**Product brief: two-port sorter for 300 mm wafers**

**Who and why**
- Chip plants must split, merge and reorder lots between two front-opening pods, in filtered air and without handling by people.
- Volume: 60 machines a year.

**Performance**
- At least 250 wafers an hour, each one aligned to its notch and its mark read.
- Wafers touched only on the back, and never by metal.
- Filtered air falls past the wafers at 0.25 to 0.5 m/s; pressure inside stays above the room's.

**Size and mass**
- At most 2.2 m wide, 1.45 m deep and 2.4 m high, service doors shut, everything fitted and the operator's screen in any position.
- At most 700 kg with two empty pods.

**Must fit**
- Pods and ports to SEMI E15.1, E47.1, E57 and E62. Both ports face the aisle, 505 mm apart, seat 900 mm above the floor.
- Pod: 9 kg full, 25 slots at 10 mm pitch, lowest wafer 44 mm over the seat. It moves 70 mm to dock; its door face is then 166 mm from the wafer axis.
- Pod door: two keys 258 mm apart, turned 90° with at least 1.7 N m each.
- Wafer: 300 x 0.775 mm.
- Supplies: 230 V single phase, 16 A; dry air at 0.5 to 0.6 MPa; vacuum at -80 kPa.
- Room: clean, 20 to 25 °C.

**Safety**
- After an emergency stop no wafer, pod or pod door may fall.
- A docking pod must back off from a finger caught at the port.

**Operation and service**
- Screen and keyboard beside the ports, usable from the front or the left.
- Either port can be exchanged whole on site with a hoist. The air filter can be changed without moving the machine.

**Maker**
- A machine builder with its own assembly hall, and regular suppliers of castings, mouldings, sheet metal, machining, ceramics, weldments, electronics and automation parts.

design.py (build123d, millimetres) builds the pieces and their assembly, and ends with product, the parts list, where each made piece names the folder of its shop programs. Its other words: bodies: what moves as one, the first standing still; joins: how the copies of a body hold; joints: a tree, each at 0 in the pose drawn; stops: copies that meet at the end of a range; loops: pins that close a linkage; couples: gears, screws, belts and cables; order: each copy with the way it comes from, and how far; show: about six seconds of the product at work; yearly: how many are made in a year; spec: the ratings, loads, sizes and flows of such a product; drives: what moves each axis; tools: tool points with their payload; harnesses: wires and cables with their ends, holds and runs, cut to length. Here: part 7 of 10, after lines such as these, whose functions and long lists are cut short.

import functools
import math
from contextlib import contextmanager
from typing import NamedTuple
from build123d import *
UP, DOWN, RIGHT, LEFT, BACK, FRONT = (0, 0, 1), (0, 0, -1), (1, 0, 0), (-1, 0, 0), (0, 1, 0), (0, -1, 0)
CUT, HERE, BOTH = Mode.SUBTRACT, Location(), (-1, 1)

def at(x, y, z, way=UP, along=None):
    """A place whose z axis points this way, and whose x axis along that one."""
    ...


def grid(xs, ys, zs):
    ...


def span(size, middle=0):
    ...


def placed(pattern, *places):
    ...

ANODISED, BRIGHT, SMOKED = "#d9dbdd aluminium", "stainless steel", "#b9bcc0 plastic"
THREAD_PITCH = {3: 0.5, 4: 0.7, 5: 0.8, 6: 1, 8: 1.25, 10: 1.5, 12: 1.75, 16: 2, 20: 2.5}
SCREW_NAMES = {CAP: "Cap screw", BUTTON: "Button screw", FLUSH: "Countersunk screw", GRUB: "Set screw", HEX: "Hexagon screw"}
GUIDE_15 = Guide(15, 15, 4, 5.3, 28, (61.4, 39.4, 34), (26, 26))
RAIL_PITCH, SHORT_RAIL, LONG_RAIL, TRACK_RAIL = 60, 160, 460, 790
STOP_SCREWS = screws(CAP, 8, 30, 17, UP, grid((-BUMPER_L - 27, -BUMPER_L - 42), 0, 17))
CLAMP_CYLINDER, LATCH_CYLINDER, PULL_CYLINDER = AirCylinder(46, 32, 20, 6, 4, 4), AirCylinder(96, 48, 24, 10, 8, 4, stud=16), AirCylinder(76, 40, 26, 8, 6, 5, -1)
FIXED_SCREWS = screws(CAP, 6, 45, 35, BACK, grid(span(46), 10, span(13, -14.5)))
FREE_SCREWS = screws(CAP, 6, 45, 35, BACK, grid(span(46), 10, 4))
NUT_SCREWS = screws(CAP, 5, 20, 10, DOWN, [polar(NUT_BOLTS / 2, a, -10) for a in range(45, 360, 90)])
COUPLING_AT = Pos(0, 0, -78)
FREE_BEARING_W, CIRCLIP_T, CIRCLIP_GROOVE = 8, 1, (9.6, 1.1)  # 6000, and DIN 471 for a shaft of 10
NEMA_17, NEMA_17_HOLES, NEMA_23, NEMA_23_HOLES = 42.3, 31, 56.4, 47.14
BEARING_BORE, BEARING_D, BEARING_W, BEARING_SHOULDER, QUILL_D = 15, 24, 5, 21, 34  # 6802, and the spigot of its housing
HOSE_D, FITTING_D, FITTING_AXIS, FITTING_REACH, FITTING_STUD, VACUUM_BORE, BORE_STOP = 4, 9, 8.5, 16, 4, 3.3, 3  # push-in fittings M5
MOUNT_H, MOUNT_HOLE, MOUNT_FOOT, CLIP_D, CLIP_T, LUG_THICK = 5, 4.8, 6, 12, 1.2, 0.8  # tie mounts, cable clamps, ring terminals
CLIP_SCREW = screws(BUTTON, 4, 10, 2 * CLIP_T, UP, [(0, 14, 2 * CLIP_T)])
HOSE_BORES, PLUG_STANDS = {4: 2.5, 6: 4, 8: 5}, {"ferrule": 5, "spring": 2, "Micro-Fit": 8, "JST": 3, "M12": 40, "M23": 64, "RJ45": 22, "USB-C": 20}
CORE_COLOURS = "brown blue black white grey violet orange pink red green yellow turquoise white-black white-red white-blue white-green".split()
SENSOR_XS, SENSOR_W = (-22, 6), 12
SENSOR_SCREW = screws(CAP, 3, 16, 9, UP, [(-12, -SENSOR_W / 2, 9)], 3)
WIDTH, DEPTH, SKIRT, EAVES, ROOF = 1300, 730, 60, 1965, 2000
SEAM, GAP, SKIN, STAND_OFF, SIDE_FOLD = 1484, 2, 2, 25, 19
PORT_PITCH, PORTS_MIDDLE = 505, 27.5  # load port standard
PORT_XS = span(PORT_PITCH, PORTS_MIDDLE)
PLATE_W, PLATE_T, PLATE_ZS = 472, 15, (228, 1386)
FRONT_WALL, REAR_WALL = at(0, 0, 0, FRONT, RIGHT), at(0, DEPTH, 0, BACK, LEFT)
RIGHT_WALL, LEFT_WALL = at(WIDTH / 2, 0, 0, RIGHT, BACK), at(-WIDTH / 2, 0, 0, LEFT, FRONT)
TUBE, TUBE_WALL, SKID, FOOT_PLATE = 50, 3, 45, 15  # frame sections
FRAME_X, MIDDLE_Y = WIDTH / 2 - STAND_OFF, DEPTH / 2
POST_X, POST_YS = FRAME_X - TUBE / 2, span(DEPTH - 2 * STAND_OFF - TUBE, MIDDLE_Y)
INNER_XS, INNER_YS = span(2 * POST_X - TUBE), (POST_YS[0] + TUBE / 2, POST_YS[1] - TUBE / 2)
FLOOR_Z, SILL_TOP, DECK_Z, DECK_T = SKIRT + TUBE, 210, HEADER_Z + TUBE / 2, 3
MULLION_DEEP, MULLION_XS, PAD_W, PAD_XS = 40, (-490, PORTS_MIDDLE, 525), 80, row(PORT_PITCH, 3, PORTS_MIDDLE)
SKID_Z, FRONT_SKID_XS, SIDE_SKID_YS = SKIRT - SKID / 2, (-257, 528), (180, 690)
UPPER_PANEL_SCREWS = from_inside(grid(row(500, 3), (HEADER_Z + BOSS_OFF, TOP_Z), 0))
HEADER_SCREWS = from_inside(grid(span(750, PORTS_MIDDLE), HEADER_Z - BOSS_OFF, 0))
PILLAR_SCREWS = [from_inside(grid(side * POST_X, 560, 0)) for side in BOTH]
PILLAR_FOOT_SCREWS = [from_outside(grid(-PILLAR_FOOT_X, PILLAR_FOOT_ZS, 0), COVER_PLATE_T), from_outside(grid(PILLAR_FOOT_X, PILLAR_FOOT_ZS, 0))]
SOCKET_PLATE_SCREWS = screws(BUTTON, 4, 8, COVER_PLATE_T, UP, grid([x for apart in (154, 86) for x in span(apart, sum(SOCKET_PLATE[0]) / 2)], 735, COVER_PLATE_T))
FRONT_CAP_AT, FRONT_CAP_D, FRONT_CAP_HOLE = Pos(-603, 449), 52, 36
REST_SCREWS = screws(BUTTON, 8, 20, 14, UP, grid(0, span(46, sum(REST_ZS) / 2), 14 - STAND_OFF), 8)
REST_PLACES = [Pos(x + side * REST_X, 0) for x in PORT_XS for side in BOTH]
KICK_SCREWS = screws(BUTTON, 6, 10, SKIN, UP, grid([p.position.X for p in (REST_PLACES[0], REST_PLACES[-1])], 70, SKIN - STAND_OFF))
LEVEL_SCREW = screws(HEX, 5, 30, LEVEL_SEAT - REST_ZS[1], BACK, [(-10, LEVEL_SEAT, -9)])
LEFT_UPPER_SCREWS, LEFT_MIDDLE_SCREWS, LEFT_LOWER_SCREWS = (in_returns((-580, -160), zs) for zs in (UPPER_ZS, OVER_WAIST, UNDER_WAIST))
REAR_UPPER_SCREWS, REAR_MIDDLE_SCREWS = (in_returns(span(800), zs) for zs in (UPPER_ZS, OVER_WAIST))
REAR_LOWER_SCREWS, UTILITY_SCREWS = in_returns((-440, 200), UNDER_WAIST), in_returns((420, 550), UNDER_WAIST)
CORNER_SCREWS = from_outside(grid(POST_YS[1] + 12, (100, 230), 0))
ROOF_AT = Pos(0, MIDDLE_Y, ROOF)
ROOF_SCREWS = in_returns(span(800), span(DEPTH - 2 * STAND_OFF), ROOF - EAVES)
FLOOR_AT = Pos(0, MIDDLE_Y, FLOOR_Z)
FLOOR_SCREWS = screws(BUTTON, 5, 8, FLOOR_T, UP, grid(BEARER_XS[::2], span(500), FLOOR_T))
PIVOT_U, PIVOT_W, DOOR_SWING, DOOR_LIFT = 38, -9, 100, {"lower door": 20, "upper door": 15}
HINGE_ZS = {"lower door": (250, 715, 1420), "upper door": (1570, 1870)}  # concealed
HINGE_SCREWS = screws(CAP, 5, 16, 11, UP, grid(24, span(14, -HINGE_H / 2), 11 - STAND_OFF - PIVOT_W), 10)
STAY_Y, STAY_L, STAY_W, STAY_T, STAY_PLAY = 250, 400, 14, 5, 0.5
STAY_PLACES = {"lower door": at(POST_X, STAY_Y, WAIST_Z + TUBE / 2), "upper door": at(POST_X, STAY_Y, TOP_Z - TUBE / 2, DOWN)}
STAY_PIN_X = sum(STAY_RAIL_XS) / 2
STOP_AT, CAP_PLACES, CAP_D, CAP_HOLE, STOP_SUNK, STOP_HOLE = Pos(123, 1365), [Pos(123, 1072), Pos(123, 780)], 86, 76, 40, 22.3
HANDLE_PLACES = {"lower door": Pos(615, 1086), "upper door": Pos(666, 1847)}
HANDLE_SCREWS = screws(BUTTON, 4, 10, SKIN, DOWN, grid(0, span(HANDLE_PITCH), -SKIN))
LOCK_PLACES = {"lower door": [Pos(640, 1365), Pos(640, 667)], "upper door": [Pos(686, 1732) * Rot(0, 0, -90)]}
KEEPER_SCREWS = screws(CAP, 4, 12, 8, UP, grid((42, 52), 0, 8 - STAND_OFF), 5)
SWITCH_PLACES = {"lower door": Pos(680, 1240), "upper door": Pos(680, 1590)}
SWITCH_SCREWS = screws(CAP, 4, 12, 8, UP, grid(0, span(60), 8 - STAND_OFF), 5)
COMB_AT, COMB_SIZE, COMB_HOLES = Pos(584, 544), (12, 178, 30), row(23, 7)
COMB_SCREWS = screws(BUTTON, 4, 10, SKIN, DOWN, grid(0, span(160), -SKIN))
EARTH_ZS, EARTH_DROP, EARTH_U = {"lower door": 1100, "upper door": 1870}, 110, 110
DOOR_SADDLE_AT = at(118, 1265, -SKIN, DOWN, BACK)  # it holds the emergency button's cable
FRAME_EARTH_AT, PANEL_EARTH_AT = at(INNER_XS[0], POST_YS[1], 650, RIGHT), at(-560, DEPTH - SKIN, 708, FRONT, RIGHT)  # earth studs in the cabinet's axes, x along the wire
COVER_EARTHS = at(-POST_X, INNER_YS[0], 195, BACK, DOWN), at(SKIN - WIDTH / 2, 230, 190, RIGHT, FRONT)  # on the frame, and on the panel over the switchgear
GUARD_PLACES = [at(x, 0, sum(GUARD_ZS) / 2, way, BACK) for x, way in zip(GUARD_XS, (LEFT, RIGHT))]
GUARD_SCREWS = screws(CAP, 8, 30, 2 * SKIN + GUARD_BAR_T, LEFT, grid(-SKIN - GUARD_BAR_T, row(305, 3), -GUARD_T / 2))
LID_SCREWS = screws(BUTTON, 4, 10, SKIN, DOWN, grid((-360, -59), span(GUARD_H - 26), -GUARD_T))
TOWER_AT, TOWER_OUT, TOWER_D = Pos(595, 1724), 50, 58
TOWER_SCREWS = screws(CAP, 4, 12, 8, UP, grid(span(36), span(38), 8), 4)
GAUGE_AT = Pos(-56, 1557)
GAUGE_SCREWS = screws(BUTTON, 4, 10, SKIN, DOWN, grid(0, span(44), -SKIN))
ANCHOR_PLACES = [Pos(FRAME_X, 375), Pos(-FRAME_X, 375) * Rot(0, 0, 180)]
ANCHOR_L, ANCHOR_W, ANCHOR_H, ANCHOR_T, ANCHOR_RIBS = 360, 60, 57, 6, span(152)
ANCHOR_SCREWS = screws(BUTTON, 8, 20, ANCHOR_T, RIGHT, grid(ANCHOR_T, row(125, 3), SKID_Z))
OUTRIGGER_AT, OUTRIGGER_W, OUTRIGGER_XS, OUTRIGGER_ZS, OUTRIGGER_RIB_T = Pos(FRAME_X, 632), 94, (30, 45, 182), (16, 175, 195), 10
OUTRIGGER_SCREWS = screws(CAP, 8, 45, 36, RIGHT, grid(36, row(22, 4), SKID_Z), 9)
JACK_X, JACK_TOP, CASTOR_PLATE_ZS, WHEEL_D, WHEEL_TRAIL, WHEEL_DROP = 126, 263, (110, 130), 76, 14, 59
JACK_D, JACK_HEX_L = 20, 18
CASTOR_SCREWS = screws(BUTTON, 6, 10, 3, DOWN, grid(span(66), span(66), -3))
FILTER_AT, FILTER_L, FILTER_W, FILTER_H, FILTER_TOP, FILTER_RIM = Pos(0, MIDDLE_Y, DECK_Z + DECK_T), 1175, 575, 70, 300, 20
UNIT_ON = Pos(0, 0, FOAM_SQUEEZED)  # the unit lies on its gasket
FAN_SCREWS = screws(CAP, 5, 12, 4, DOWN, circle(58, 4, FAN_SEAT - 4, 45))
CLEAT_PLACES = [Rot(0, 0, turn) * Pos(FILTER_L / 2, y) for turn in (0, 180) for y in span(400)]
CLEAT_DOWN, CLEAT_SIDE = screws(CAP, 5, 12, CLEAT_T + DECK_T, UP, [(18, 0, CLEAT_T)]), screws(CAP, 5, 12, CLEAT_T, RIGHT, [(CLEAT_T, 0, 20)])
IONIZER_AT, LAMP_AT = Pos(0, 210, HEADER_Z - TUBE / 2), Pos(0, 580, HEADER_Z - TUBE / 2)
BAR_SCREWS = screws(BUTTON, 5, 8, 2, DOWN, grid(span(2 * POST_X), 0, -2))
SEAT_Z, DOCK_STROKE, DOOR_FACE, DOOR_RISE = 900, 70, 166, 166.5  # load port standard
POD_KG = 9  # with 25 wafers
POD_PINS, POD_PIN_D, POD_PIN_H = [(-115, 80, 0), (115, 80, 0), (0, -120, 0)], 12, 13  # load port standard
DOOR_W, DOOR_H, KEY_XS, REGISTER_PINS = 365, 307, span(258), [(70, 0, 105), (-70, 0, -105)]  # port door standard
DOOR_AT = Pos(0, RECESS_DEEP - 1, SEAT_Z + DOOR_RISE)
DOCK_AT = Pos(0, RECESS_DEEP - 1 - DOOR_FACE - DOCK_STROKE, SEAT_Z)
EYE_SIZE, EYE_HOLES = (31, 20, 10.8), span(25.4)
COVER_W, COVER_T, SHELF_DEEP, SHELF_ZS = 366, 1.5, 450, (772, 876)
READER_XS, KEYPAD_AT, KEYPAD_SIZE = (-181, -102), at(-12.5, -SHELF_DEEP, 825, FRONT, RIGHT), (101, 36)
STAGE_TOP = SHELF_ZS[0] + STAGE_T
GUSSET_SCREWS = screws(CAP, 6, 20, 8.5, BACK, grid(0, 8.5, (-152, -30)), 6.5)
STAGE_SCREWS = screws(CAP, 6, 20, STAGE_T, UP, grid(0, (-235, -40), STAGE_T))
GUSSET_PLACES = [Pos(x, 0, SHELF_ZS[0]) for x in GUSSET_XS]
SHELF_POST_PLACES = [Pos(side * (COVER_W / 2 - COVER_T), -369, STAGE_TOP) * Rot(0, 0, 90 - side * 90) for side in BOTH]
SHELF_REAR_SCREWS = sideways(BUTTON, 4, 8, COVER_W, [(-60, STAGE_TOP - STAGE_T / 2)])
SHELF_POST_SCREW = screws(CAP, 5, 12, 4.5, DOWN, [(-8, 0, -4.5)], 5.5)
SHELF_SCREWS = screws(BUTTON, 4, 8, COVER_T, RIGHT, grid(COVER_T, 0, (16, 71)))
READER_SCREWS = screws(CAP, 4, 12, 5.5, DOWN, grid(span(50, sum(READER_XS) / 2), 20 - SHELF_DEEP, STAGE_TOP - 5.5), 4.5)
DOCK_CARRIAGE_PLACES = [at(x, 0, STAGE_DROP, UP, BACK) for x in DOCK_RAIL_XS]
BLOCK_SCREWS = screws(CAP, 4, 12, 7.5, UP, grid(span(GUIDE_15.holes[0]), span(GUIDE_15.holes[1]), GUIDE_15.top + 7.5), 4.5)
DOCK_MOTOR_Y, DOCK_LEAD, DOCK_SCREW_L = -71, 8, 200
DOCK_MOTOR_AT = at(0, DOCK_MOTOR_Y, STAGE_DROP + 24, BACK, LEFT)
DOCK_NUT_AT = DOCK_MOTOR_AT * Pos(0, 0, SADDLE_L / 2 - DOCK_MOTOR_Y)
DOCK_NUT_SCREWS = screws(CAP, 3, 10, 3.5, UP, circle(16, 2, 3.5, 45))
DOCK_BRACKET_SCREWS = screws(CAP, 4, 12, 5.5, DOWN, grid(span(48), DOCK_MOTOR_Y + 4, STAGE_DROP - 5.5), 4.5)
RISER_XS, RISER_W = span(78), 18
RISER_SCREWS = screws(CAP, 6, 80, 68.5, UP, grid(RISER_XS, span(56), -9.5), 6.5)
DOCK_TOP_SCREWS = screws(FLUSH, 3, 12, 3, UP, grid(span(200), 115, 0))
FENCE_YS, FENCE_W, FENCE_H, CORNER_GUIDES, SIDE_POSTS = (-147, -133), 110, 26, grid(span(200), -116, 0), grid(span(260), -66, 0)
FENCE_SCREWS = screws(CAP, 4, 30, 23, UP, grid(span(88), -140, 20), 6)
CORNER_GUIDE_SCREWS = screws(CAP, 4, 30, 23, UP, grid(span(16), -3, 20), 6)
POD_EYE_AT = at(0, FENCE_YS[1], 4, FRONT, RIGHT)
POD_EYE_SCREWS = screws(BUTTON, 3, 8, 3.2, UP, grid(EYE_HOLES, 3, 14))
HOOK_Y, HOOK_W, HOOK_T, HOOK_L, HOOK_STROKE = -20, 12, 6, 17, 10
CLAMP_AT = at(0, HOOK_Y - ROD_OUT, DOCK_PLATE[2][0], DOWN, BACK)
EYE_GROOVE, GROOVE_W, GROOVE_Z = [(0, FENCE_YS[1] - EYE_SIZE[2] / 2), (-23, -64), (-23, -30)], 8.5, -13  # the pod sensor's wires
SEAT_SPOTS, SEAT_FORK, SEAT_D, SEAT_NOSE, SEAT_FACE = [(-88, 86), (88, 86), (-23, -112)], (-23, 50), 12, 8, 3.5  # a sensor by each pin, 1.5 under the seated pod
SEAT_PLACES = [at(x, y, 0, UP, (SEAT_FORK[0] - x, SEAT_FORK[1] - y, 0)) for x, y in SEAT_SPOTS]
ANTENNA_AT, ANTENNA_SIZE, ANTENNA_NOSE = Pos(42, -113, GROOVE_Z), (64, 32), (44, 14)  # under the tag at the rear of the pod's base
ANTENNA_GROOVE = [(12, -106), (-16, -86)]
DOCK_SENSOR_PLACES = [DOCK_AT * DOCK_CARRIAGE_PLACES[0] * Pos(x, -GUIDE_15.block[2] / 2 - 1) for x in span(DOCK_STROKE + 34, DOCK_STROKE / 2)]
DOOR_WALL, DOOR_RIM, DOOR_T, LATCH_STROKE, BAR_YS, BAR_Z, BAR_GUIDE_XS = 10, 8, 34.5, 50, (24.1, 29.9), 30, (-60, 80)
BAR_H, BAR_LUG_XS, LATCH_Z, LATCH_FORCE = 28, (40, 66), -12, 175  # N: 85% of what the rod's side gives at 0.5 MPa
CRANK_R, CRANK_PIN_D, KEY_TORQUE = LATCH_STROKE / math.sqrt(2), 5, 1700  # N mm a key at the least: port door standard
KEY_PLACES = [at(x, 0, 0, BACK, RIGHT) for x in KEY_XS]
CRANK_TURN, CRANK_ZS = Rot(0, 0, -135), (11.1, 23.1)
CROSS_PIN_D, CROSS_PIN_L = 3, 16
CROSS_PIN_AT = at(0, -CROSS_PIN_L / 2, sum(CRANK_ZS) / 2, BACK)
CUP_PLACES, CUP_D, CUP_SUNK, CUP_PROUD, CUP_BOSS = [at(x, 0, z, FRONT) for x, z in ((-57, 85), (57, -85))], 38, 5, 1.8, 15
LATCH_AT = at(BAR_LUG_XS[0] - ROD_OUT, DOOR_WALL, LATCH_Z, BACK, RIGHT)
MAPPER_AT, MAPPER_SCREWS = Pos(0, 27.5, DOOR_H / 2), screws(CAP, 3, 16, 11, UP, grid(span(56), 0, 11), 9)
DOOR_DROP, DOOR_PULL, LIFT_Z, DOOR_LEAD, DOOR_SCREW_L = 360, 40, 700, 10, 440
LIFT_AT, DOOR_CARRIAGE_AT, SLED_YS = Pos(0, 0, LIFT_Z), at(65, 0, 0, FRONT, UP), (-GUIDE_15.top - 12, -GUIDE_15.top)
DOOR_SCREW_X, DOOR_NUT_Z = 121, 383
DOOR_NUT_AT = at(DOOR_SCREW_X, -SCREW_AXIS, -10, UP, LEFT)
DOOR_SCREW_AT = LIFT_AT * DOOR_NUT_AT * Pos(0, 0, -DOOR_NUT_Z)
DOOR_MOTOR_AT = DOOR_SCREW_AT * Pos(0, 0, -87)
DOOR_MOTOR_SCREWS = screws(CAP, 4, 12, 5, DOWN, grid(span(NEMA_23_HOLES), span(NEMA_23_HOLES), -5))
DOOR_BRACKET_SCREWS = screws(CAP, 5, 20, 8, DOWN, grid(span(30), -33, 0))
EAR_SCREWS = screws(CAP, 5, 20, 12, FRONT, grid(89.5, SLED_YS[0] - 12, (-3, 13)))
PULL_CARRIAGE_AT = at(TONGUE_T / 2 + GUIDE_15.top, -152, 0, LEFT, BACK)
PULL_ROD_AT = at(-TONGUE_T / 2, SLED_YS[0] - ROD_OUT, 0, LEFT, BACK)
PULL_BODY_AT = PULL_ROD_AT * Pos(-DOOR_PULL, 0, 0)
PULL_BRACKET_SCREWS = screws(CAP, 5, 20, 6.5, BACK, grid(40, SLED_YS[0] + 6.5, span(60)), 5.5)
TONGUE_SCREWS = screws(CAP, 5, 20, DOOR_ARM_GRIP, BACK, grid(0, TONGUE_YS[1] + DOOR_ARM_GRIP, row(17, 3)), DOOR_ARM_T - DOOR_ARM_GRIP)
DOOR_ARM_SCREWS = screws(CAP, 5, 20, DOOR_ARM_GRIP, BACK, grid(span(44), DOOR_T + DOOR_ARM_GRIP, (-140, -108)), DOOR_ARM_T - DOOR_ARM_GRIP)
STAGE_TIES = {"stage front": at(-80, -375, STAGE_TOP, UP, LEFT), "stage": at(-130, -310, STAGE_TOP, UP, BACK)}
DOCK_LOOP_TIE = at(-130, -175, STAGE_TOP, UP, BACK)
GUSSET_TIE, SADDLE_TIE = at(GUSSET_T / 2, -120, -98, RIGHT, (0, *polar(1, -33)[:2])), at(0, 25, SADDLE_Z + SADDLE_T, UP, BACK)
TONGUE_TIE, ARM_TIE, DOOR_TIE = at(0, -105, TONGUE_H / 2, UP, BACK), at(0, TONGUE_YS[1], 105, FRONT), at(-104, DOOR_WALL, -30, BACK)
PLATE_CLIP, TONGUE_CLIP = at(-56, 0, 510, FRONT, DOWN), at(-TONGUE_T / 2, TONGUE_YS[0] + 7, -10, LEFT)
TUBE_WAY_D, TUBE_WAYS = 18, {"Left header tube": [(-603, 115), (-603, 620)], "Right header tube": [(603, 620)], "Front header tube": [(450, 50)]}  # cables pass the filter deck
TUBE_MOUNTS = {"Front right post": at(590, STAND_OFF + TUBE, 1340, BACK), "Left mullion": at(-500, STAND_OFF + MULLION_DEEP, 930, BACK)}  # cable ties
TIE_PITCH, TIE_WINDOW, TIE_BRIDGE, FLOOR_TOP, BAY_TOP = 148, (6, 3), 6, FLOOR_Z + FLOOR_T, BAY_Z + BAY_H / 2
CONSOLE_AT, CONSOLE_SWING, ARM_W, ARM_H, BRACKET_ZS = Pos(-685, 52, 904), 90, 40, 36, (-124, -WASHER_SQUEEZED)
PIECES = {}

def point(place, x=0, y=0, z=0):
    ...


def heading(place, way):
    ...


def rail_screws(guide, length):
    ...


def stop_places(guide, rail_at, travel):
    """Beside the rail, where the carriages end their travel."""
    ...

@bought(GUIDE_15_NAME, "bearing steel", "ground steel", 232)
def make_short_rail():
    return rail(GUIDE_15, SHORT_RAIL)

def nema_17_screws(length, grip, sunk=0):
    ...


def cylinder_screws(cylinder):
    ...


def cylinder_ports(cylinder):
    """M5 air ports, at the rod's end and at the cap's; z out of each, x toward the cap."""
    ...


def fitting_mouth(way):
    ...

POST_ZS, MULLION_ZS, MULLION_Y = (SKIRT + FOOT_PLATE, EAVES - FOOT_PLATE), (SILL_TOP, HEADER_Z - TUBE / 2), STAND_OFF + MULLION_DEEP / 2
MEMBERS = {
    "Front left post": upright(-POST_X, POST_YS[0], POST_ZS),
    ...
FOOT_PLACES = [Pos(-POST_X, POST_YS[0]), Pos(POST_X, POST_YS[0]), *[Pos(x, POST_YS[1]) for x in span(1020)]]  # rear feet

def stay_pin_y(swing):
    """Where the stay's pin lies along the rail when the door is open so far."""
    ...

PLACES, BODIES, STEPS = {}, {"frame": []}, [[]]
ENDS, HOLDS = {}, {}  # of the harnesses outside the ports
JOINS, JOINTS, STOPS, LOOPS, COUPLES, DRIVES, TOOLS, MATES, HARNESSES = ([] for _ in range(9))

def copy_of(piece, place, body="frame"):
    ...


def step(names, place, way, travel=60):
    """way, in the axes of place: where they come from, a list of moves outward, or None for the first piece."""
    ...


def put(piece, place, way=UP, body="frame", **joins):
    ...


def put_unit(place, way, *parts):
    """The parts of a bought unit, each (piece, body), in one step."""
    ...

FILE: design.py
def fit(pattern, place=HERE, body="frame", then=None):
    """then: a second move outward, where the screws have no straight way in."""
    piece = f"{SCREW_NAMES[pattern.kind]} M{pattern.d}x{pattern.length}"
    PIECES[piece] = {"bought": f"{pattern.kind} M{pattern.d}x{pattern.length}", "finish": BRIGHT}
    ways = {}
    for seat in placed(pattern, place).seats:
        ways.setdefault(tuple(heading(seat, UP)), []).append(copy_of(piece, seat, body))
    for way, names in ways.items():
        out = pattern.length + 4 + (pattern.sunk if then else 0)
        step(names, HERE, [tuple(out * v for v in way), heading(place, then)] if then else way, out)


@contextmanager
def group(name, way, place=HERE):
    """What is put inside is built aside, and then comes in as one."""
    STEPS.append([])
    yield
    steps = STEPS.pop()
    STEPS[-1].append({"group": name, "steps": steps})
    step([f"@{name}"], place, way)


def joint(body, kind, on, place, axis=UP, limits=None, **more):
    """The joint takes the name of the body that it moves."""
    JOINTS.append({"name": body, "type": kind, "on": on, "moves": body, "at": point(place), "axis": heading(place, axis), **({"range": list(limits)} if limits else {}), **more})


def stop(name, value, *between):
    STOPS.append({"joint": name, "at": value, "between": list(between)})


def drive(name, by, rated, peak, speed, brake=False):
    DRIVES.append({"joint": name, "by": list(by), "rated": rated, "peak": peak, "speed": speed, "brake": brake})


def last(piece, back=0):
    """The copy of this piece that was put last, or so many before."""
    return f"{piece}-{len(PLACES[piece]) - back}"


def place_of(copy):
    piece, _, number = copy.rpartition("-")
    return PLACES[piece][int(number) - 1]


def wire_end(copy, where, out, by="lead", across=None, **more):
    """where, out and across are in the copy's own axes."""
    place = place_of(copy)
    return {"on": copy, "by": by, "at": point(place, *where), "out": heading(place, out), **({"row": heading(place, across)} if across else {}), **more}


def plugged(copy, place, by, **more):
    """An end at a place in the copy's axes: z out of the socket, x along its pins."""
    return wire_end(copy, point(place), heading(place, UP), by, heading(place, RIGHT), **more)


def hose_end(copy, way=RIGHT):
    return wire_end(copy, point(fitting_mouth(way)), way, "fitting", fitted_in_place=True)


def put_fittings(piece, cylinder, place, body, turns=(0, 0)):
    """Gives the hose ends at the rod's port and at the cap's."""
    names = [put(piece, place * port * Rot(0, 0, turn), body=body) for port, turn in zip(cylinder_ports(cylinder), turns)]
    return [hose_end(name, UP if piece == "Hose stud" else RIGHT) for name in names]


def put_tie(on, place, bundle, body="frame"):
    """A tie mount in the copy on, at a place in its axes; gives the hold of a bundle so thick."""
    place = place_of(on) * place
    return {"tie": put("Tie mount", place, body=body, press=on), "at": point(place, z=MOUNT_H + bundle / 2), "along": heading(place, RIGHT)}


def tie_on(on, place, bundle):
    """A cable tie round a bridge or bar of the copy on, at a place in its axes."""
    return {"tie": on, **branch(place_of(on) * place, (0, 0, bundle / 2), RIGHT)}


def put_earth_stud(on, place, body="frame"):
    """It is welded to the bare metal; gives the end of its wire."""
    stud = put("Earth stud", place, body=body, weld=on)
    put("Earth nut", place * Pos(0, 0, 1 + LUG_THICK), body=body)
    return wire_end(stud, (0, 0, 1), RIGHT, "ring M5", UP)


def put_clamp(place, body="frame"):
    clamp = put("Cable clamp", place, body=body)
    fit(CLIP_SCREW, place, body)
    return {"by": clamp, "at": point(place, z=CLIP_T + CLIP_D / 2), "along": heading(place, RIGHT)}


def branch(place, where, along):
    return {"at": point(place, *where), "along": heading(place, along)}


def taped(on, where, along):
    return {"by": "tape", "on": on, **branch(place_of(on), where, along)}


def stuck(on, where, along):
    """An adhesive mount, in the cabinet's axes."""
    return {"by": "tape", "on": on, **branch(HERE, where, along)}


def strung(holds, name, on, start, end):
    """Adhesive mounts along a straight line in the cabinet's axes; gives their names."""
    start, end = Vector(start), Vector(end)
    count = math.ceil((end - start).length / TIE_PITCH)
    for k in range(count + 1):
        holds[f"{name} {k + 1}"] = stuck(on, start + (end - start) * k / count, tuple((end - start).normalized()))
    return [f"{name} {k + 1}" for k in range(count + 1)]


def hoses(*pairs, d=HOSE_D):
    return [{"kind": f"PU hose {d}x{HOSE_BORES[d]}", "d": d, "from": a, "to": b} for a, b in pairs]


def cable(kind, d, a, b, nets=(), amps=0.1, first=(1, 1)):
    """Its cores run pin to pin, from the first at each end on."""
    cores = [[net, str(first[0] + k), str(first[1] + k), "green-yellow" if net == "PE" else CORE_COLOURS[k], amps * (net != "PE")] for k, net in enumerate(nets)]
    return {"kind": kind, "d": d, "from": a, "to": b, **({"cores": cores} if nets else {"amps": amps})}


def free_length(a, points, b):
    """Of a smooth line between two ends or holds, by these points."""
    stand = lambda end: next((mm for kind, mm in PLUG_STANDS.items() if end["by"].startswith(kind)), 0)
    first, final = (Vector(e["at"]) + Vector(e["out"]) * stand(e) if "out" in e else Vector(e["at"]) for e in (a, b))
    spots, tangents = [first, *map(Vector, points), final], []
    for e, chord, sense in ((a, spots[1] - spots[0], 1), (b, spots[-1] - spots[-2], -1)):
        tangents.append(Vector(e.get("exit", e["out"])) * sense if "out" in e else Vector(e["along"]) * math.copysign(1, chord.dot(Vector(e["along"]))))
    return math.ceil(Edge.make_spline(spots, tangents).length + 0.5)


def harness(name, place, after, ends, holds, runs, wires=(), cables=()):
    """A run is a list, or (cover or further words, list); its points are tuples in the axes of place, or lists in the cabinet's.
    A length that isn't given is worked out. Of ends and holds it takes those that its runs name."""
    laid, named, spots = [], set(), ends | holds
    for words, items in [run if isinstance(run, tuple) else (None, run) for run in runs]:
        via, start = [point(place, *item) if isinstance(item, tuple) else item for item in items], None
        for k in reversed([k for k, item in enumerate(via) if isinstance(item, str)]):
            if start and not isinstance(via[k + 1], int):
                via.insert(k + 1, free_length(spots[via[k]], via[k + 1:start], spots[via[start]]))
            start = k
            named.add(via[k])
        laid.append({"via": via, **({"cover": words} if isinstance(words, str) else words)} if words else via)
    HARNESSES.append({"name": name, "after": after, "ends": {k: v for k, v in ends.items() if k in named}, "holds": {k: v for k, v in holds.items() if k in named},
                      "runs": laid, "wires": list(wires), "cables": list(cables)})


def lone_hose(name, after, a, b, place=HERE, *points, d=HOSE_D):
    harness(name, place, after, {"in": a, "out": b}, {}, [["in", *points, "out"]], cables=hoses(("in", "out"), d=d))


def put_slide(body, on, piece, guide, length, places, limits, seats=(0,), light=True, **more):
    """Rails with their carriages, and two end stops if the slide is a light one. places: the slide's middle on each rail, x along it; seats: the carriages from there."""
    rails, carriages = [place * Pos(sum(limits) / 2, 0) for place in places], []
    for place, rail_at in zip(places, rails):
        put(piece, rail_at, body=on)
        fit(rail_screws(guide, length), rail_at, on)
        for x in seats:
            turn, way = (180, LEFT) if x < 0 else (0, RIGHT)  # the grease nipples of a pair point outward
            carriages.append(put("Rail carriage" if guide is GUIDE_15 else "Track carriage", place * Pos(x, 0) * Rot(0, 0, turn), way, body))
    if light:
        for value, place in zip(limits, stop_places(guide, rails[0], limits[1] - limits[0])):
            stop(body, value, carriages[0], put("End stop", place, body=on))
    joint(body, "slide", on, places[0] * Pos(0, 0, guide.height / 2), RIGHT, limits, **more)


def put_buffers(body, on, places, height, limits, meets):
    """A servo axis runs against the ends of two buffers, each on a block."""
    for k, (place, value) in enumerate(zip(places, limits), 1):
        with group(f"{body} stop {k}", UP, place):
            put(f"{body.capitalize()} stop", place, None, on)
            stop(body, value, meets, put("Axis buffer", place * at(0, 0, height, RIGHT), body=on))
        fit(STOP_SCREWS, place, on)


def put_ball_screw(piece, place, lead, nut_at, on, body, sense=1):
    """sense: 1 if the slide's axis runs as the screw's z does."""
    rotor = f"{body} screw"
    screw, runner = copy_of(f"{piece} screw", place, rotor), copy_of(f"{piece} nut", place * Pos(0, 0, nut_at), body)
    step([screw, runner], place, None)
    joint(rotor, "hinge", on, place)
    COUPLES.append({"follows": rotor, "drive": body, "ratio": -sense * 360 / lead, "between": [screw, runner], "unit": True})
    return screw


def put_supports(screw, place, length, on, body):
    put_unit(place, DOWN, ("Fixed support", on), ("Fixed support inner", f"{body} screw"))
    _, bearing = put_unit(place * Pos(0, 0, length), UP, ("Free support", on), ("Free support bearing", f"{body} screw"))
    JOINS.append([bearing, screw, "press"])
    put("Circlip", place * Pos(0, 0, length + FREE_BEARING_W), body=f"{body} screw", snap=screw)


def fit_supports(place, length, on):
    fit(FIXED_SCREWS, place, on)
    fit(FREE_SCREWS, place * Pos(0, 0, length), on)


def put_bearings(place, zs, housing, on, body, kind="Bearing", spacers=()):
    """Two bearings, pressed into the ends of a housing, or both from above with an outer and an inner spacer between them; gives their inner rings."""
    inners = []
    for z, way in zip((zs[0], zs[1] - BEARING_W), (UP if spacers else DOWN, UP)):
        for spacer, carrier in zip(spacers if inners else (), (on, body)):
            put(spacer, place, body=carrier)
        outer, inner = put_unit(place * Pos(0, 0, z), way, (f"{kind} outer ring", on), (f"{kind} inner ring", body))
        JOINS.append([outer, housing, "press"])
        inners.append(inner)
    return inners


def put_member(name, way, *welds, only=None):
    """way is in the cabinet's axes; only: the one of its places to fill."""
    places = MEMBERS[name].places
    return [put(name, place, way and tuple(heading(place.inverse(), way)), weld=welds) for place in (places if only is None else [places[only]])][0]


def build_frame():
    """The long tubes and the deck are welded to the left side frame (MIG); then the right posts, mullions, right side tubes and pads."""
    front_left = put_member("Front left post", None)
    left = [put_member(f"{name} tube", BACK, front_left, only=0) for name in ("Side base", "Left waist", "Left header", "Side top")]
    rear_left = put_member("Rear left post", BACK, *left)
    front = [put_member(name, RIGHT, front_left) for name in ("Front base tube", "Sill tube", "Front header tube", "Front top tube")]
    rear = [put_member(f"Rear {level} tube", RIGHT, rear_left) for level in ("base", "waist", "header", "top")]
    put("Filter deck", FILTER_AT, RIGHT, weld=[front[2], rear[2]])
    front_right, rear_right = put_member("Front right post", RIGHT, *front), put_member("Rear right post", RIGHT, *rear)
    put_member("Track bearer", DOWN, front[0], rear[0])
    mullions = [put_member(f"{side} mullion", FRONT, front[1], front[2]) for side in ("Left", "Middle", "Right")]
    put_member("Bay bearer", UP, mullions[0], rear[1], only=0)
    put_member("Bay bearer", UP, mullions[2], rear[1], only=1)
    right = [put_member(f"{name} tube", RIGHT, front_right, rear_right, only=-1) for name in ("Side base", "Right waist", "Right header", "Side top")]
    put_member("Bay rail", LEFT, front_left, rear_left, only=0)
    put_member("Bay rail", RIGHT, front_right, rear_right, only=1)
    for name, tube in (("Front skid", front[0]), ("Left skid", left[0]), ("Right skid", right[0])):
        put_member(name, DOWN, tube)
    pads = [put(f"{kind} port pad", Pos(x, 0, PLATE_ZS[0]) * turn, way, weld=mullion) for (kind, turn, way), x, mullion
            in zip((("Side", HERE, FRONT), ("Middle", HERE, FRONT), ("Side", Pos(0, PLATE_T + STAND_OFF) * Rot(0, 0, 180), BACK)), PAD_XS, mullions)]
    for k, x in enumerate(PORT_XS):
        put("Port bar", Pos(x, 0), FRONT, weld=pads[k:k + 2])
    for place, tube in zip(GUARD_PLACES, (mullions[0], front_right)):
        put("Guard pad", place, LEFT, weld=tube)
    put("Console pad", CONSOLE_AT, LEFT, weld=front_left)
    put("Middle strip", Pos(PORTS_MIDDLE, 0, PLATE_ZS[0]), FRONT, weld=pads[1])
    plate_zs = (SKIRT, SKIRT, SKIRT - FOOT_PLATE, SKIRT - FOOT_PLATE)
    for place, z, tube in zip(FOOT_PLACES, plate_zs, (front_left, front_right, rear[0], rear[0])):
        put("Foot plate", place * Pos(0, 0, z), DOWN, weld=tube)
    for p, post in zip(grid(span(2 * POST_X), POST_YS, POST_ZS[1]), (front_left, rear_left, front_right, rear_right)):
        put("Lifting plate", Pos(*p), weld=post)
    put("Lower jamb", RIGHT_WALL, weld=[right[0], right[2]])
    put("Upper jamb", RIGHT_WALL, weld=right[2:])
    for x, way in zip(FRONT_SKID_XS, (LEFT, RIGHT)):
        put("Skid plug", at(x, STAND_OFF + SKID / 2, SKID_Z, way), press=last("Front skid"))
    for place, z in zip(FOOT_PLACES, plate_zs):
        with group(f"foot {len(PLACES.get('Foot nut', ())) + 1}", DOWN):
            put("Levelling foot", place, None)
            put("Foot nut", place * Pos(0, 0, z - 8))
    for k, place in enumerate(ANCHOR_PLACES, 1):
        with group(f"floor bracket {k}", RIGHT, place):
            angle = put("Floor bracket", place, None)
            for y in ANCHOR_RIBS:
                put("Floor bracket rib", place * Pos(0, y), weld=angle)
        fit(ANCHOR_SCREWS, place)
    ENDS["frame earth"] = put_earth_stud(rear_left, FRAME_EARTH_AT)
    ENDS["cover earth"] = put_earth_stud(front_left, COVER_EARTHS[0])
    ENDS.update({f"{door} earth": put_earth_stud(front_right, at(POST_X, INNER_YS[0], z, BACK, DOWN)) for door, z in EARTH_ZS.items()})
    for hold, (tube, place) in zip(("by hinge", "monitor mullion"), TUBE_MOUNTS.items()):
        HOLDS[hold] = put_tie(last(tube), place_of(last(tube)).inverse() * place, 4.6)
    for tube, ways in TUBE_WAYS.items():
        for x, y in ways:
            put("Tube grommet", Pos(x, y, DECK_Z), [(0, 0, 70), (-x, MIDDLE_Y - y, 0), (0, 0, 600)], snap=last(tube))
    put("Floor plate", FLOOR_AT, LEFT)
    fit(FLOOR_SCREWS, FLOOR_AT)


def hang_panel(piece, wall, pattern, *others, seal=None):
    with group(piece.lower(), UP, wall):
        panel = put(piece, wall, None)
        for each in (pattern, *others):
            for seat in each.seats:
                put("Panel boss" if each.grip == TUBE else "Panel spacer", wall * Pos(seat.position.X, seat.position.Y), DOWN, weld=panel)
        if seal:
            put(seal, wall, FRONT, glue=panel)
    fit(pattern, wall, then=(0, -150, 0) if pattern in (UPPER_PANEL_SCREWS, HEADER_SCREWS) else None)
    return panel


def build_front_skin():
    hang_panel("Upper front panel", FRONT_WALL, UPPER_PANEL_SCREWS)
    pillars = [hang_panel(piece, FRONT_WALL, PILLAR_SCREWS[k], PILLAR_FOOT_SCREWS[k]) for k, piece in enumerate(("Left pillar", "Right pillar"))]
    put("Low cover plate", FRONT_WALL)
    put("Cable cover plate", FRONT_WALL)
    put("Kick plate", FRONT_WALL)
    for pattern in (*PILLAR_FOOT_SCREWS, SOCKET_PLATE_SCREWS, KICK_SCREWS):
        fit(pattern, FRONT_WALL)
    put("Front cap", FRONT_WALL * FRONT_CAP_AT, snap=pillars[0])
    for place in REST_PLACES:
        put("Port rest", FRONT_WALL * place)
        fit(REST_SCREWS, FRONT_WALL * place)
        fit(LEVEL_SCREW, FRONT_WALL * place)
    put_unit(FRONT_WALL * TOWER_AT, UP, *[(piece, "frame") for piece in ("Tower body", "Red tower lens", "Green tower lens", "Amber tower lens")])
    fit(TOWER_SCREWS, FRONT_WALL * TOWER_AT)


def build_clean_air():
    unit = FILTER_AT * UNIT_ON
    put("Filter gasket", FILTER_AT, [(0, 0, 20), (1300, 0, 0)], glue=last("Filter deck"))
    with group("filter unit", [(0, 0, 10), (1300, 0, 0)]):
        put("Fan bridge", unit, None)
        motor = put_unit(unit, UP, ("Fan motor", "frame"), ("Fan wheel", "fan"))
        fit(FAN_SCREWS, unit)
        put("Fan box", unit)
        panel = put("Filter panel", unit, DOWN)
    for place in CLEAT_PLACES:
        put("Filter cleat", FILTER_AT * place, RIGHT)
        fit(CLEAT_SIDE, FILTER_AT * place)
        fit(CLEAT_DOWN, FILTER_AT * place)
    joint("fan", "hinge", "frame", FILTER_AT * Pos(0, 0, FILTER_H + 95))
    drive("fan", motor, 1.0, 1.5, 8400)
    MATES.append([panel, "FFU"])
    for piece, place in (("Ionizer bar", IONIZER_AT), ("Cabinet lamp", LAMP_AT)):
        put(piece, place, RIGHT)
        fit(BAR_SCREWS, place, then=(0, 0, -100))
    put("Roof", ROOF_AT)
    fit(ROOF_SCREWS, ROOF_AT)


def build_guards():
    for k, place in enumerate(GUARD_PLACES, 1):
        with group(f"guard {k}", LEFT, place):
            pan = put("Guard pan", place, None)
            put("Guard bar", place, DOWN, weld=pan)
            for seat in LID_SCREWS.seats:
                put("Guard boss", place * Pos(seat.position.X, seat.position.Y), DOWN, weld=pan)
            put("Guard reveal", place, DOWN, glue=put("Guard pane", place, DOWN, glue=pan))
        fit(GUARD_SCREWS, place, then=(0, 0, -60))
        put("Guard lid", place, DOWN)
        fit(LID_SCREWS, place)


def build_closed_walls():
    with group("left upper panel", LEFT):
        put("Left upper panel", LEFT_WALL, None)
        put("Pressure display", LEFT_WALL * GAUGE_AT)
        fit(GAUGE_SCREWS, LEFT_WALL * GAUGE_AT)
    fit(LEFT_UPPER_SCREWS, LEFT_WALL)
    with group("left lower panel", LEFT):
        ends = {"frame": ENDS["cover earth"], "panel": put_earth_stud(put("Left lower panel", LEFT_WALL, None), COVER_EARTHS[1])}
    fit(LEFT_LOWER_SCREWS, LEFT_WALL)
    harness("Earth strap, left panel", HERE, "@utility panel", ends, {}, [("sleeve", ["frame", (-605, 100, 140), (-622, 160, 145), "panel"])], [["PE", "frame.1", "panel.1", "2.5 mm2 flex green-yellow"]])
    for piece, wall, pattern in (("Left middle panel", LEFT_WALL, LEFT_MIDDLE_SCREWS), ("Rear upper panel", REAR_WALL, REAR_UPPER_SCREWS),
                                 ("Rear middle panel", REAR_WALL, REAR_MIDDLE_SCREWS), ("Rear lower panel", REAR_WALL, REAR_LOWER_SCREWS)):
        put(piece, wall)
        fit(pattern, wall)
    hang_panel("Corner panel", RIGHT_WALL, CORNER_SCREWS)


def put_stay(door, rail):
    """Its pin comes out before the door is lifted off."""
    body, pivot = f"{door} stay", STAY_PLACES[door]
    place = at(*point(pivot, z=STAY_PLAY + STAY_T / 2), heading(pivot, UP), (STAY_PIN_X - POST_X, stay_pin_y(0) - STAY_Y, 0))
    way_out = [tuple(heading(place.inverse(), move)) for move in ((0, -10, 0), (-100, 0, 0), (0, 600, 0))]
    put("Door stay", place, way_out, body)
    put("Shoulder screw", pivot)
    pin = put("Shoulder screw", place * Pos(STAY_L, 0, STAY_T / 2), [(0, 0, 20), *way_out], body)
    joint(body, "hinge", "frame", place)
    LOOPS.append({"type": "slot", "between": [door, body], "at": point(place_of(pin), z=STAY_PLAY + STAY_T / 2), "axis": list(UP), "along": list(BACK)})
    stop(door, DOOR_SWING, rail, pin)


def build_door(door):
    """It is hung on its pins from above."""
    hinges = [RIGHT_WALL * Pos(PIVOT_U, z, PIVOT_W) for z in HINGE_ZS[door]]
    locks, switch = [RIGHT_WALL * p for p in LOCK_PLACES[door]], RIGHT_WALL * SWITCH_PLACES[door]
    for place in hinges:
        knuckle = put("Hinge block", place)
        fit(HINGE_SCREWS, place)
        put("Hinge pin", place * at(0, -15, 0, BACK), press=knuckle)
    for place in locks:
        put("Lock keeper", place)
        fit(KEEPER_SCREWS, place)
    put("Door switch", switch)
    fit(SWITCH_SCREWS, switch)
    put(f"{door.capitalize()} seal", RIGHT_WALL, glue=last(door.capitalize().replace("door", "jamb")))
    with group(door, [(0, DOOR_LIFT[door], 0), (0, 0, 200)], RIGHT_WALL):
        leaf = put(door.capitalize(), RIGHT_WALL, None, door)
        for place in hinges:
            put("Hinge lug", place, DOWN, door, weld=leaf)
        rail = put("Stay rail", Pos(0, 0, point(STAY_PLACES[door], z=2 * STAY_PLAY + 1.5 * STAY_T)[2]), LEFT, door, weld=leaf)
        ends = {"frame": ENDS[f"{door} earth"], "door": put_earth_stud(leaf, RIGHT_WALL * at(EARTH_U, EARTH_ZS[door] - EARTH_DROP, -SKIN, DOWN, FRONT), door)}
        put("Door handle", RIGHT_WALL * HANDLE_PLACES[door], body=door)
        fit(HANDLE_SCREWS, RIGHT_WALL * HANDLE_PLACES[door], door)
        put("Door magnet", switch, DOWN, door, glue=leaf)
        cams = [f"{door} lock {k}" for k in range(1, len(locks) + 1)]
        for cam, place in zip(cams, locks):
            put("Lock barrel", place, body=door)
            put("Lock nut", place, DOWN, door)
            put("Lock cam", place, DOWN, cam)
            joint(cam, "hinge", door, place, DOWN, (0, 90))
        if door == "lower door":
            saddle = put("Tie saddle", RIGHT_WALL * DOOR_SADDLE_AT, body=door, weld=leaf)
            HOLDS["on door"] = {"tie": saddle, "after": f"@{door}", **branch(place_of(saddle), (0, 0, MOUNT_H + 2.3), RIGHT)}
            put("Door pane", RIGHT_WALL, DOWN, door, glue=leaf)
            put("Hose comb", RIGHT_WALL * COMB_AT, body=door)
            fit(COMB_SCREWS, RIGHT_WALL * COMB_AT, door)
            for place in CAP_PLACES:
                put("Door cap", RIGHT_WALL * place, body=door, snap=leaf)
            put("Stop cup", RIGHT_WALL * STOP_AT, body=door, glue=leaf)
            button = RIGHT_WALL * STOP_AT * Pos(0, 0, -STOP_SUNK)
            put_unit(button, UP, ("Emergency body", door), ("Emergency head", "emergency button"))
            put("Emergency contacts", button, DOWN, door)
            joint("emergency button", "slide", door, button, DOWN, (0, 5))
    joint(door, "hinge", "frame", hinges[0], FRONT, (0, DOOR_SWING), after={cam: 90 for cam in cams})
    put_stay(door, rail)
    harness(f"Earth strap, {door}", Pos(POST_X, INNER_YS[0], EARTH_ZS[door]), f"@{door}", ends, {}, [("sleeve", ["frame", 260, (5, 10, -140), (25, 22, -200), "door"])],
            [["PE", "frame.1", "door.1", "2.5 mm2 flex green-yellow"]])


def build_outrigger():
    castor = OUTRIGGER_AT * Pos(JACK_X, 0, CASTOR_PLATE_ZS[0])
    with group("outrigger", RIGHT):
        post = put("Outrigger upright", OUTRIGGER_AT, None)
        put("Outrigger heel", OUTRIGGER_AT, LEFT, weld=post)
        arm = put("Outrigger arm", OUTRIGGER_AT, weld=post)
        for y in span(OUTRIGGER_W - 24):
            put("Outrigger rib", OUTRIGGER_AT * Pos(0, y), RIGHT, weld=[post, arm])
        put("Jack screw", castor, body="jack")
        put("Jack nut", OUTRIGGER_AT * Pos(JACK_X, 0, CASTOR_PLATE_ZS[1]), DOWN, "jack")
        put("Castor plate", castor, DOWN, "jack")
        put_unit(castor, DOWN, ("Castor head", "jack"), ("Castor fork", "castor swivel"), ("Castor wheel", "castor wheel"))
        fit(CASTOR_SCREWS, castor, "jack")
    fit(OUTRIGGER_SCREWS, OUTRIGGER_AT, then=(0, 200, 0))
    turns = (CASTOR_PLATE_ZS[0] - WHEEL_DROP - WHEEL_D / 2) / THREAD_PITCH[JACK_D]  # until the wheel stands on the floor
    joint("jack", "screw", "frame", OUTRIGGER_AT * Pos(JACK_X, 0, OUTRIGGER_ZS[1]), DOWN, (0, 360 * turns), pitch=THREAD_PITCH[JACK_D])
    joint("castor swivel", "hinge", "jack", castor)
    joint("castor wheel", "hinge", "castor swivel", castor * Pos(WHEEL_TRAIL, 0, -WHEEL_DROP), BACK)


def put_board(piece, place, pattern):
    put(piece, place, snap=[put("Board spacer", place * Pos(seat.position.X, seat.position.Y)) for seat in pattern.seats])


def build_door_lift(port, lift, pull, ends, holds):
    here, screw_at, motor_at = port * LIFT_AT, port * DOOR_SCREW_AT, port * DOOR_MOTOR_AT
    put_slide(lift, "frame", "Long rail", GUIDE_15, LONG_RAIL, [here * DOOR_CARRIAGE_AT], (-DOOR_DROP, 0), after={pull: DOOR_PULL})
    with group(f"{lift} sled", FRONT):
        put("Pull bracket", here, None, lift)
        put_slide(pull, lift, "Short rail", GUIDE_15, SHORT_RAIL, [here * PULL_CARRIAGE_AT], (0, DOOR_PULL))
        put("Door tongue", here, LEFT, pull)
        fit(BLOCK_SCREWS, here * PULL_CARRIAGE_AT, pull)
        put("Door sled", here, BACK, lift)
        fit(PULL_BRACKET_SCREWS, here, lift)
        cylinder = [copy_of("Pull cylinder", here * PULL_BODY_AT, pull), copy_of("Pull rod", here * PULL_ROD_AT, lift)]
        step(cylinder, here, FRONT)
        fit(cylinder_screws(PULL_CYLINDER), here * PULL_BODY_AT, pull)
        ends["pull rod"], ends["pull cap"] = put_fittings("Hose elbow", PULL_CYLINDER, here * PULL_BODY_AT, pull, (-35, -20))
        ends["pull reeds"] = wire_end(cylinder[0], (-PULL_CYLINDER.length, -12, PULL_CYLINDER.thick - 4), LEFT)
        holds["tongue"], holds["loop end"] = put_tie(last("Door tongue"), TONGUE_TIE, 10, pull), put_clamp(here * TONGUE_CLIP, pull)
    fit(BLOCK_SCREWS, here * DOOR_CARRIAGE_AT, lift)
    drive(pull, cylinder, 130, 155, 80)
    with group(f"{lift} screw", FRONT):
        screw = put_ball_screw("Door", screw_at, DOOR_LEAD, DOOR_NUT_Z, "frame", lift)
        put("Door nut block", here, UP, lift)
        fit(NUT_SCREWS, here * DOOR_NUT_AT, lift)
        put_supports(screw, screw_at, DOOR_SCREW_L, "frame", lift)
    fit_supports(screw_at, DOOR_SCREW_L, "frame")
    fit(EAR_SCREWS, here, lift)
    coupling = put("Door coupling", screw_at * COUPLING_AT, DOWN, f"{lift} screw", clamp=screw)
    put("Door motor bracket", motor_at, DOWN)
    fit(DOOR_BRACKET_SCREWS, motor_at)
    motor = put_unit(motor_at, DOWN, ("Door motor", "frame"), ("Door motor shaft", f"{lift} screw"))
    JOINS.append([coupling, motor[1], "clamp"])
    fit(DOOR_MOTOR_SCREWS, motor_at)
    ends["door motor"], ends["brake"] = wire_end(motor[0], (NEMA_23 / 2, 0, -50), RIGHT), wire_end(motor[0], (27, 0, -75), RIGHT)
    drive(lift, motor, 400, 670, 150, brake=True)

def build_port_door(port, pull, latch, ends, holds):
    """One cylinder turns both keys through a slotted bar."""
    here = port * DOOR_AT
    with group(f"{pull} door", BACK):
        door = put("Port door", here, None, pull)
        for p in REGISTER_PINS:
            put("Register pin", here * at(*p, FRONT), body=pull, press=door)
        for place in CUP_PLACES:
            put("Door cup", here * place, body=pull)
        for side, place in zip(("left", "right"), KEY_PLACES):
            key, crank_at = f"{latch} {side} key", here * place * CRANK_TURN
            put("Key bush", here * place, body=pull, press=door)
            put("Latch key", here * place, DOWN, key)
            put("Cross pin", crank_at * CROSS_PIN_AT, [(0, 0, CROSS_PIN_L + 2), (60, 0, 0)], key, press=put("Key crank", crank_at, body=key))
            joint(key, "hinge", pull, here * place * Pos(0, 0, DOOR_WALL / 2))
            LOOPS.append({"type": "slot", "between": [latch, key], "at": point(crank_at, CRANK_R, 0, sum(BAR_YS) / 2), "axis": list(BACK), "along": list(UP)})
        with group(f"{latch} bar", BACK):
            bar = put("Latch bar", here, None, latch)
            cylinder = put_unit(here * LATCH_AT, LEFT, ("Latch cylinder", pull), ("Latch rod", latch))
            ends["latch rod"], ends["latch cap"] = put_fittings("Hose stud", LATCH_CYLINDER, here * LATCH_AT, pull)
            ends["latch reeds"] = wire_end(cylinder[0], (-LATCH_CYLINDER.length, 10, 8), LEFT, "JST ZH 3", BACK, fitted_in_place=True)
        fit(cylinder_screws(LATCH_CYLINDER), here * LATCH_AT, pull)
        guides = [put("Shoulder screw", here * at(x, BAR_YS[0] - 0.1, BAR_Z, BACK), body=pull) for x in BAR_GUIDE_XS]
        tee, elbow = (put(piece, here * at(cup.position.X, CUP_BOSS, cup.position.Z, BACK, way), body=pull) for piece, cup, way in zip(("Hose tee", "Hose elbow"), CUP_PLACES, ((1, 0, 1), RIGHT)))
        holds["under bar"] = put_tie(door, DOOR_TIE, 5, pull)
        ends.update({"upper cup": hose_end(tee, LEFT), "tee": hose_end(tee), "lower cup": hose_end(elbow)})
        ends["mapper"] = wire_end(put("Mapping sensor", here * MAPPER_AT, body=pull), (0, 0, 0), DOWN, "JST ZH 3", RIGHT, fitted_in_place=True)
        fit(MAPPER_SCREWS, here * MAPPER_AT, pull)
        arm = put("Door arm", port * LIFT_AT, BACK, pull)
        fit(DOOR_ARM_SCREWS, here, pull)
        holds["arm"] = tie_on(arm, ARM_TIE, 11)
    fit(TONGUE_SCREWS, port * LIFT_AT, pull)
    joint(latch, "slide", pull, here * Pos(0, sum(BAR_YS) / 2, BAR_Z), RIGHT, (0, LATCH_STROKE))
    for value in (0, LATCH_STROKE):
        stop(latch, value, bar, guides[0])
    drive(latch, cylinder, LATCH_FORCE, 245, 100)
    MATES.append([door, "port door"])


def put_sensor(place):
    sensor = put("End sensor", place)
    fit(SENSOR_SCREW, place)
    return wire_end(sensor, (SENSOR_XS[0], -SENSOR_W / 2, SENSOR_W / 2), LEFT, pitch=1.1)


def build_stage(port, dock, clamp, ends, holds):
    here, rotor = port * DOCK_AT, f"{dock} screw"
    for place in GUSSET_PLACES:
        put("Stage gusset", port * place, FRONT)
        fit(GUSSET_SCREWS, port * place)
    holds["gusset"] = tie_on(last("Stage gusset", 1), GUSSET_TIE, 13)
    with group(f"{dock} stage", FRONT):
        base = put("Stage base", port, None)
        holds.update({name: tie_on(base, place, bundle) for (name, place), bundle in zip(STAGE_TIES.items(), (7, 8))})
        holds["dock loop"] = put_tie(base, DOCK_LOOP_TIE, 8)
        ends["out sensor"], ends["in sensor"] = (put_sensor(port * place) for place in DOCK_SENSOR_PLACES)
        put_slide(dock, "frame", "Short rail", GUIDE_15, SHORT_RAIL, [here * place for place in DOCK_CARRIAGE_PLACES], (0, DOCK_STROKE))
        put("Dock motor bracket", here)
        fit(DOCK_BRACKET_SCREWS, here)
        motor = put_unit(here * DOCK_MOTOR_AT, DOWN, ("Dock motor", "frame"), ("Dock screw", rotor))
        fit(nema_17_screws(10, 6, 2), here * DOCK_MOTOR_AT)
        saddle = put("Dock saddle", here, BACK, dock)
        fit(placed(BLOCK_SCREWS, *DOCK_CARRIAGE_PLACES), here, dock)
        holds["saddle"] = put_tie(saddle, SADDLE_TIE, 8, dock)
        ends["dock motor"] = wire_end(motor[0], (0, NEMA_17 / 2 + 6, -35), BACK, "JST PH 4", RIGHT)
        runner = put("Dock nut", here * DOCK_NUT_AT, body=dock)
        fit(DOCK_NUT_SCREWS, here * DOCK_NUT_AT, dock)
        for place in SHELF_POST_PLACES:
            put("Shelf post", port * place)
        ends["reader"] = wire_end(put("Tag reader", port), (-135, 36 - SHELF_DEEP, STAGE_TOP + 15), BACK)
        ends["antenna socket"] = wire_end(last("Tag reader"), (-155, 36 - SHELF_DEEP, STAGE_TOP + 15), BACK, "SMA", RIGHT, fitted_in_place=True)
        fit(placed(SHELF_POST_SCREW, *SHELF_POST_PLACES), port)
        fit(READER_SCREWS, port)
    fit(placed(STAGE_SCREWS, *GUSSET_PLACES), port)
    key = put("Load key", port * KEYPAD_AT, glue=put("Shelf cover", port * Pos(0, 0, SHELF_ZS[1])))
    ends["key"] = wire_end(key, (0, 0, 0), DOWN)
    fit(placed(SHELF_SCREWS, *SHELF_POST_PLACES), port)
    fit(SHELF_REAR_SCREWS, port)
    joint(rotor, "hinge", "frame", here * DOCK_MOTOR_AT)
    COUPLES.append({"follows": rotor, "drive": dock, "ratio": -360 / DOCK_LEAD, "between": [motor[1], runner], "unit": True})
    drive(dock, motor, 90, 120, 70)
    for x in RISER_XS:
        put("Dock riser", here * Pos(x, 0), body=dock)
    with group(f"{dock} plate", UP):
        plate = put("Dock plate", here, None, dock)
        with group(f"{clamp} hook", DOWN):
            hook = put("Pod hook", here, None, clamp)
            cylinder = put_unit(here * CLAMP_AT, LEFT, ("Clamp cylinder", dock), ("Clamp rod", clamp))
            ends["clamp rod"], ends["clamp cap"] = put_fittings("Hose elbow", CLAMP_CYLINDER, here * CLAMP_AT, dock, (90, 90))
            ends["clamp reeds"] = wire_end(cylinder[0], (-16, -10, CLAMP_CYLINDER.thick), UP)
        fit(cylinder_screws(CLAMP_CYLINDER), here * CLAMP_AT, dock)
        for k, place in enumerate(SEAT_PLACES, 1):
            ends[f"seat {k}"] = wire_end(put("Seat sensor", here * place, body=dock), (SEAT_D / 2, 0, GROOVE_Z + 3), RIGHT, after=f"@{dock} plate")
        lead = tuple((Vector(ANTENNA_GROOVE[1]) - Vector(ANTENNA_GROOVE[0])).normalized())
        ends["antenna"] = wire_end(put("Tag antenna", here * ANTENNA_AT, body=dock), (-ANTENNA_SIZE[0] / 2, 8.5, 6), lead, after=f"@{dock} plate")
    fit(RISER_SCREWS, here, dock)
    joint(clamp, "slide", dock, here * CLAMP_AT * Pos(0, 0, CLAMP_CYLINDER.thick / 2), RIGHT, (0, HOOK_STROKE))
    stop(clamp, 0, hook, plate)
    drive(clamp, cylinder, 85, 100, 50)
    top = put("Dock top", here, body=dock)
    fit(DOCK_TOP_SCREWS, here, dock)
    pins = [put("Pod pin", here * Pos(*p), body=dock, press=plate) for p in POD_PINS]
    put("Pod fence", here, body=dock)
    fit(FENCE_SCREWS, here, dock)
    ends["pod sensor"] = wire_end(put("Pod sensor", here * POD_EYE_AT, BACK, dock), (0, 0, EYE_SIZE[2] / 2), FRONT, "JST ZH 3", RIGHT, fitted_in_place=True)
    fit(POD_EYE_SCREWS, here * POD_EYE_AT, dock)
    for guide, post in zip(CORNER_GUIDES, SIDE_POSTS):
        put("Corner guide", here * Pos(*guide), body=dock)
        fit(CORNER_GUIDE_SCREWS, here * Pos(*guide), dock)
        put("Side post", here * Pos(*post), body=dock, press=top)
    MATES.append([last("Dock plate"), "load port", point(here), list(UP)])  # it carries the pins
    TOOLS.append({"on": top, "at": point(here), "payload_kg": POD_KG})
    return pins


BOARD_WIRES = {"socket": ("AWG22", 2.6), "chuck motor": ("AWG24", 1.7)}  # what hangs on single wires: size, amps
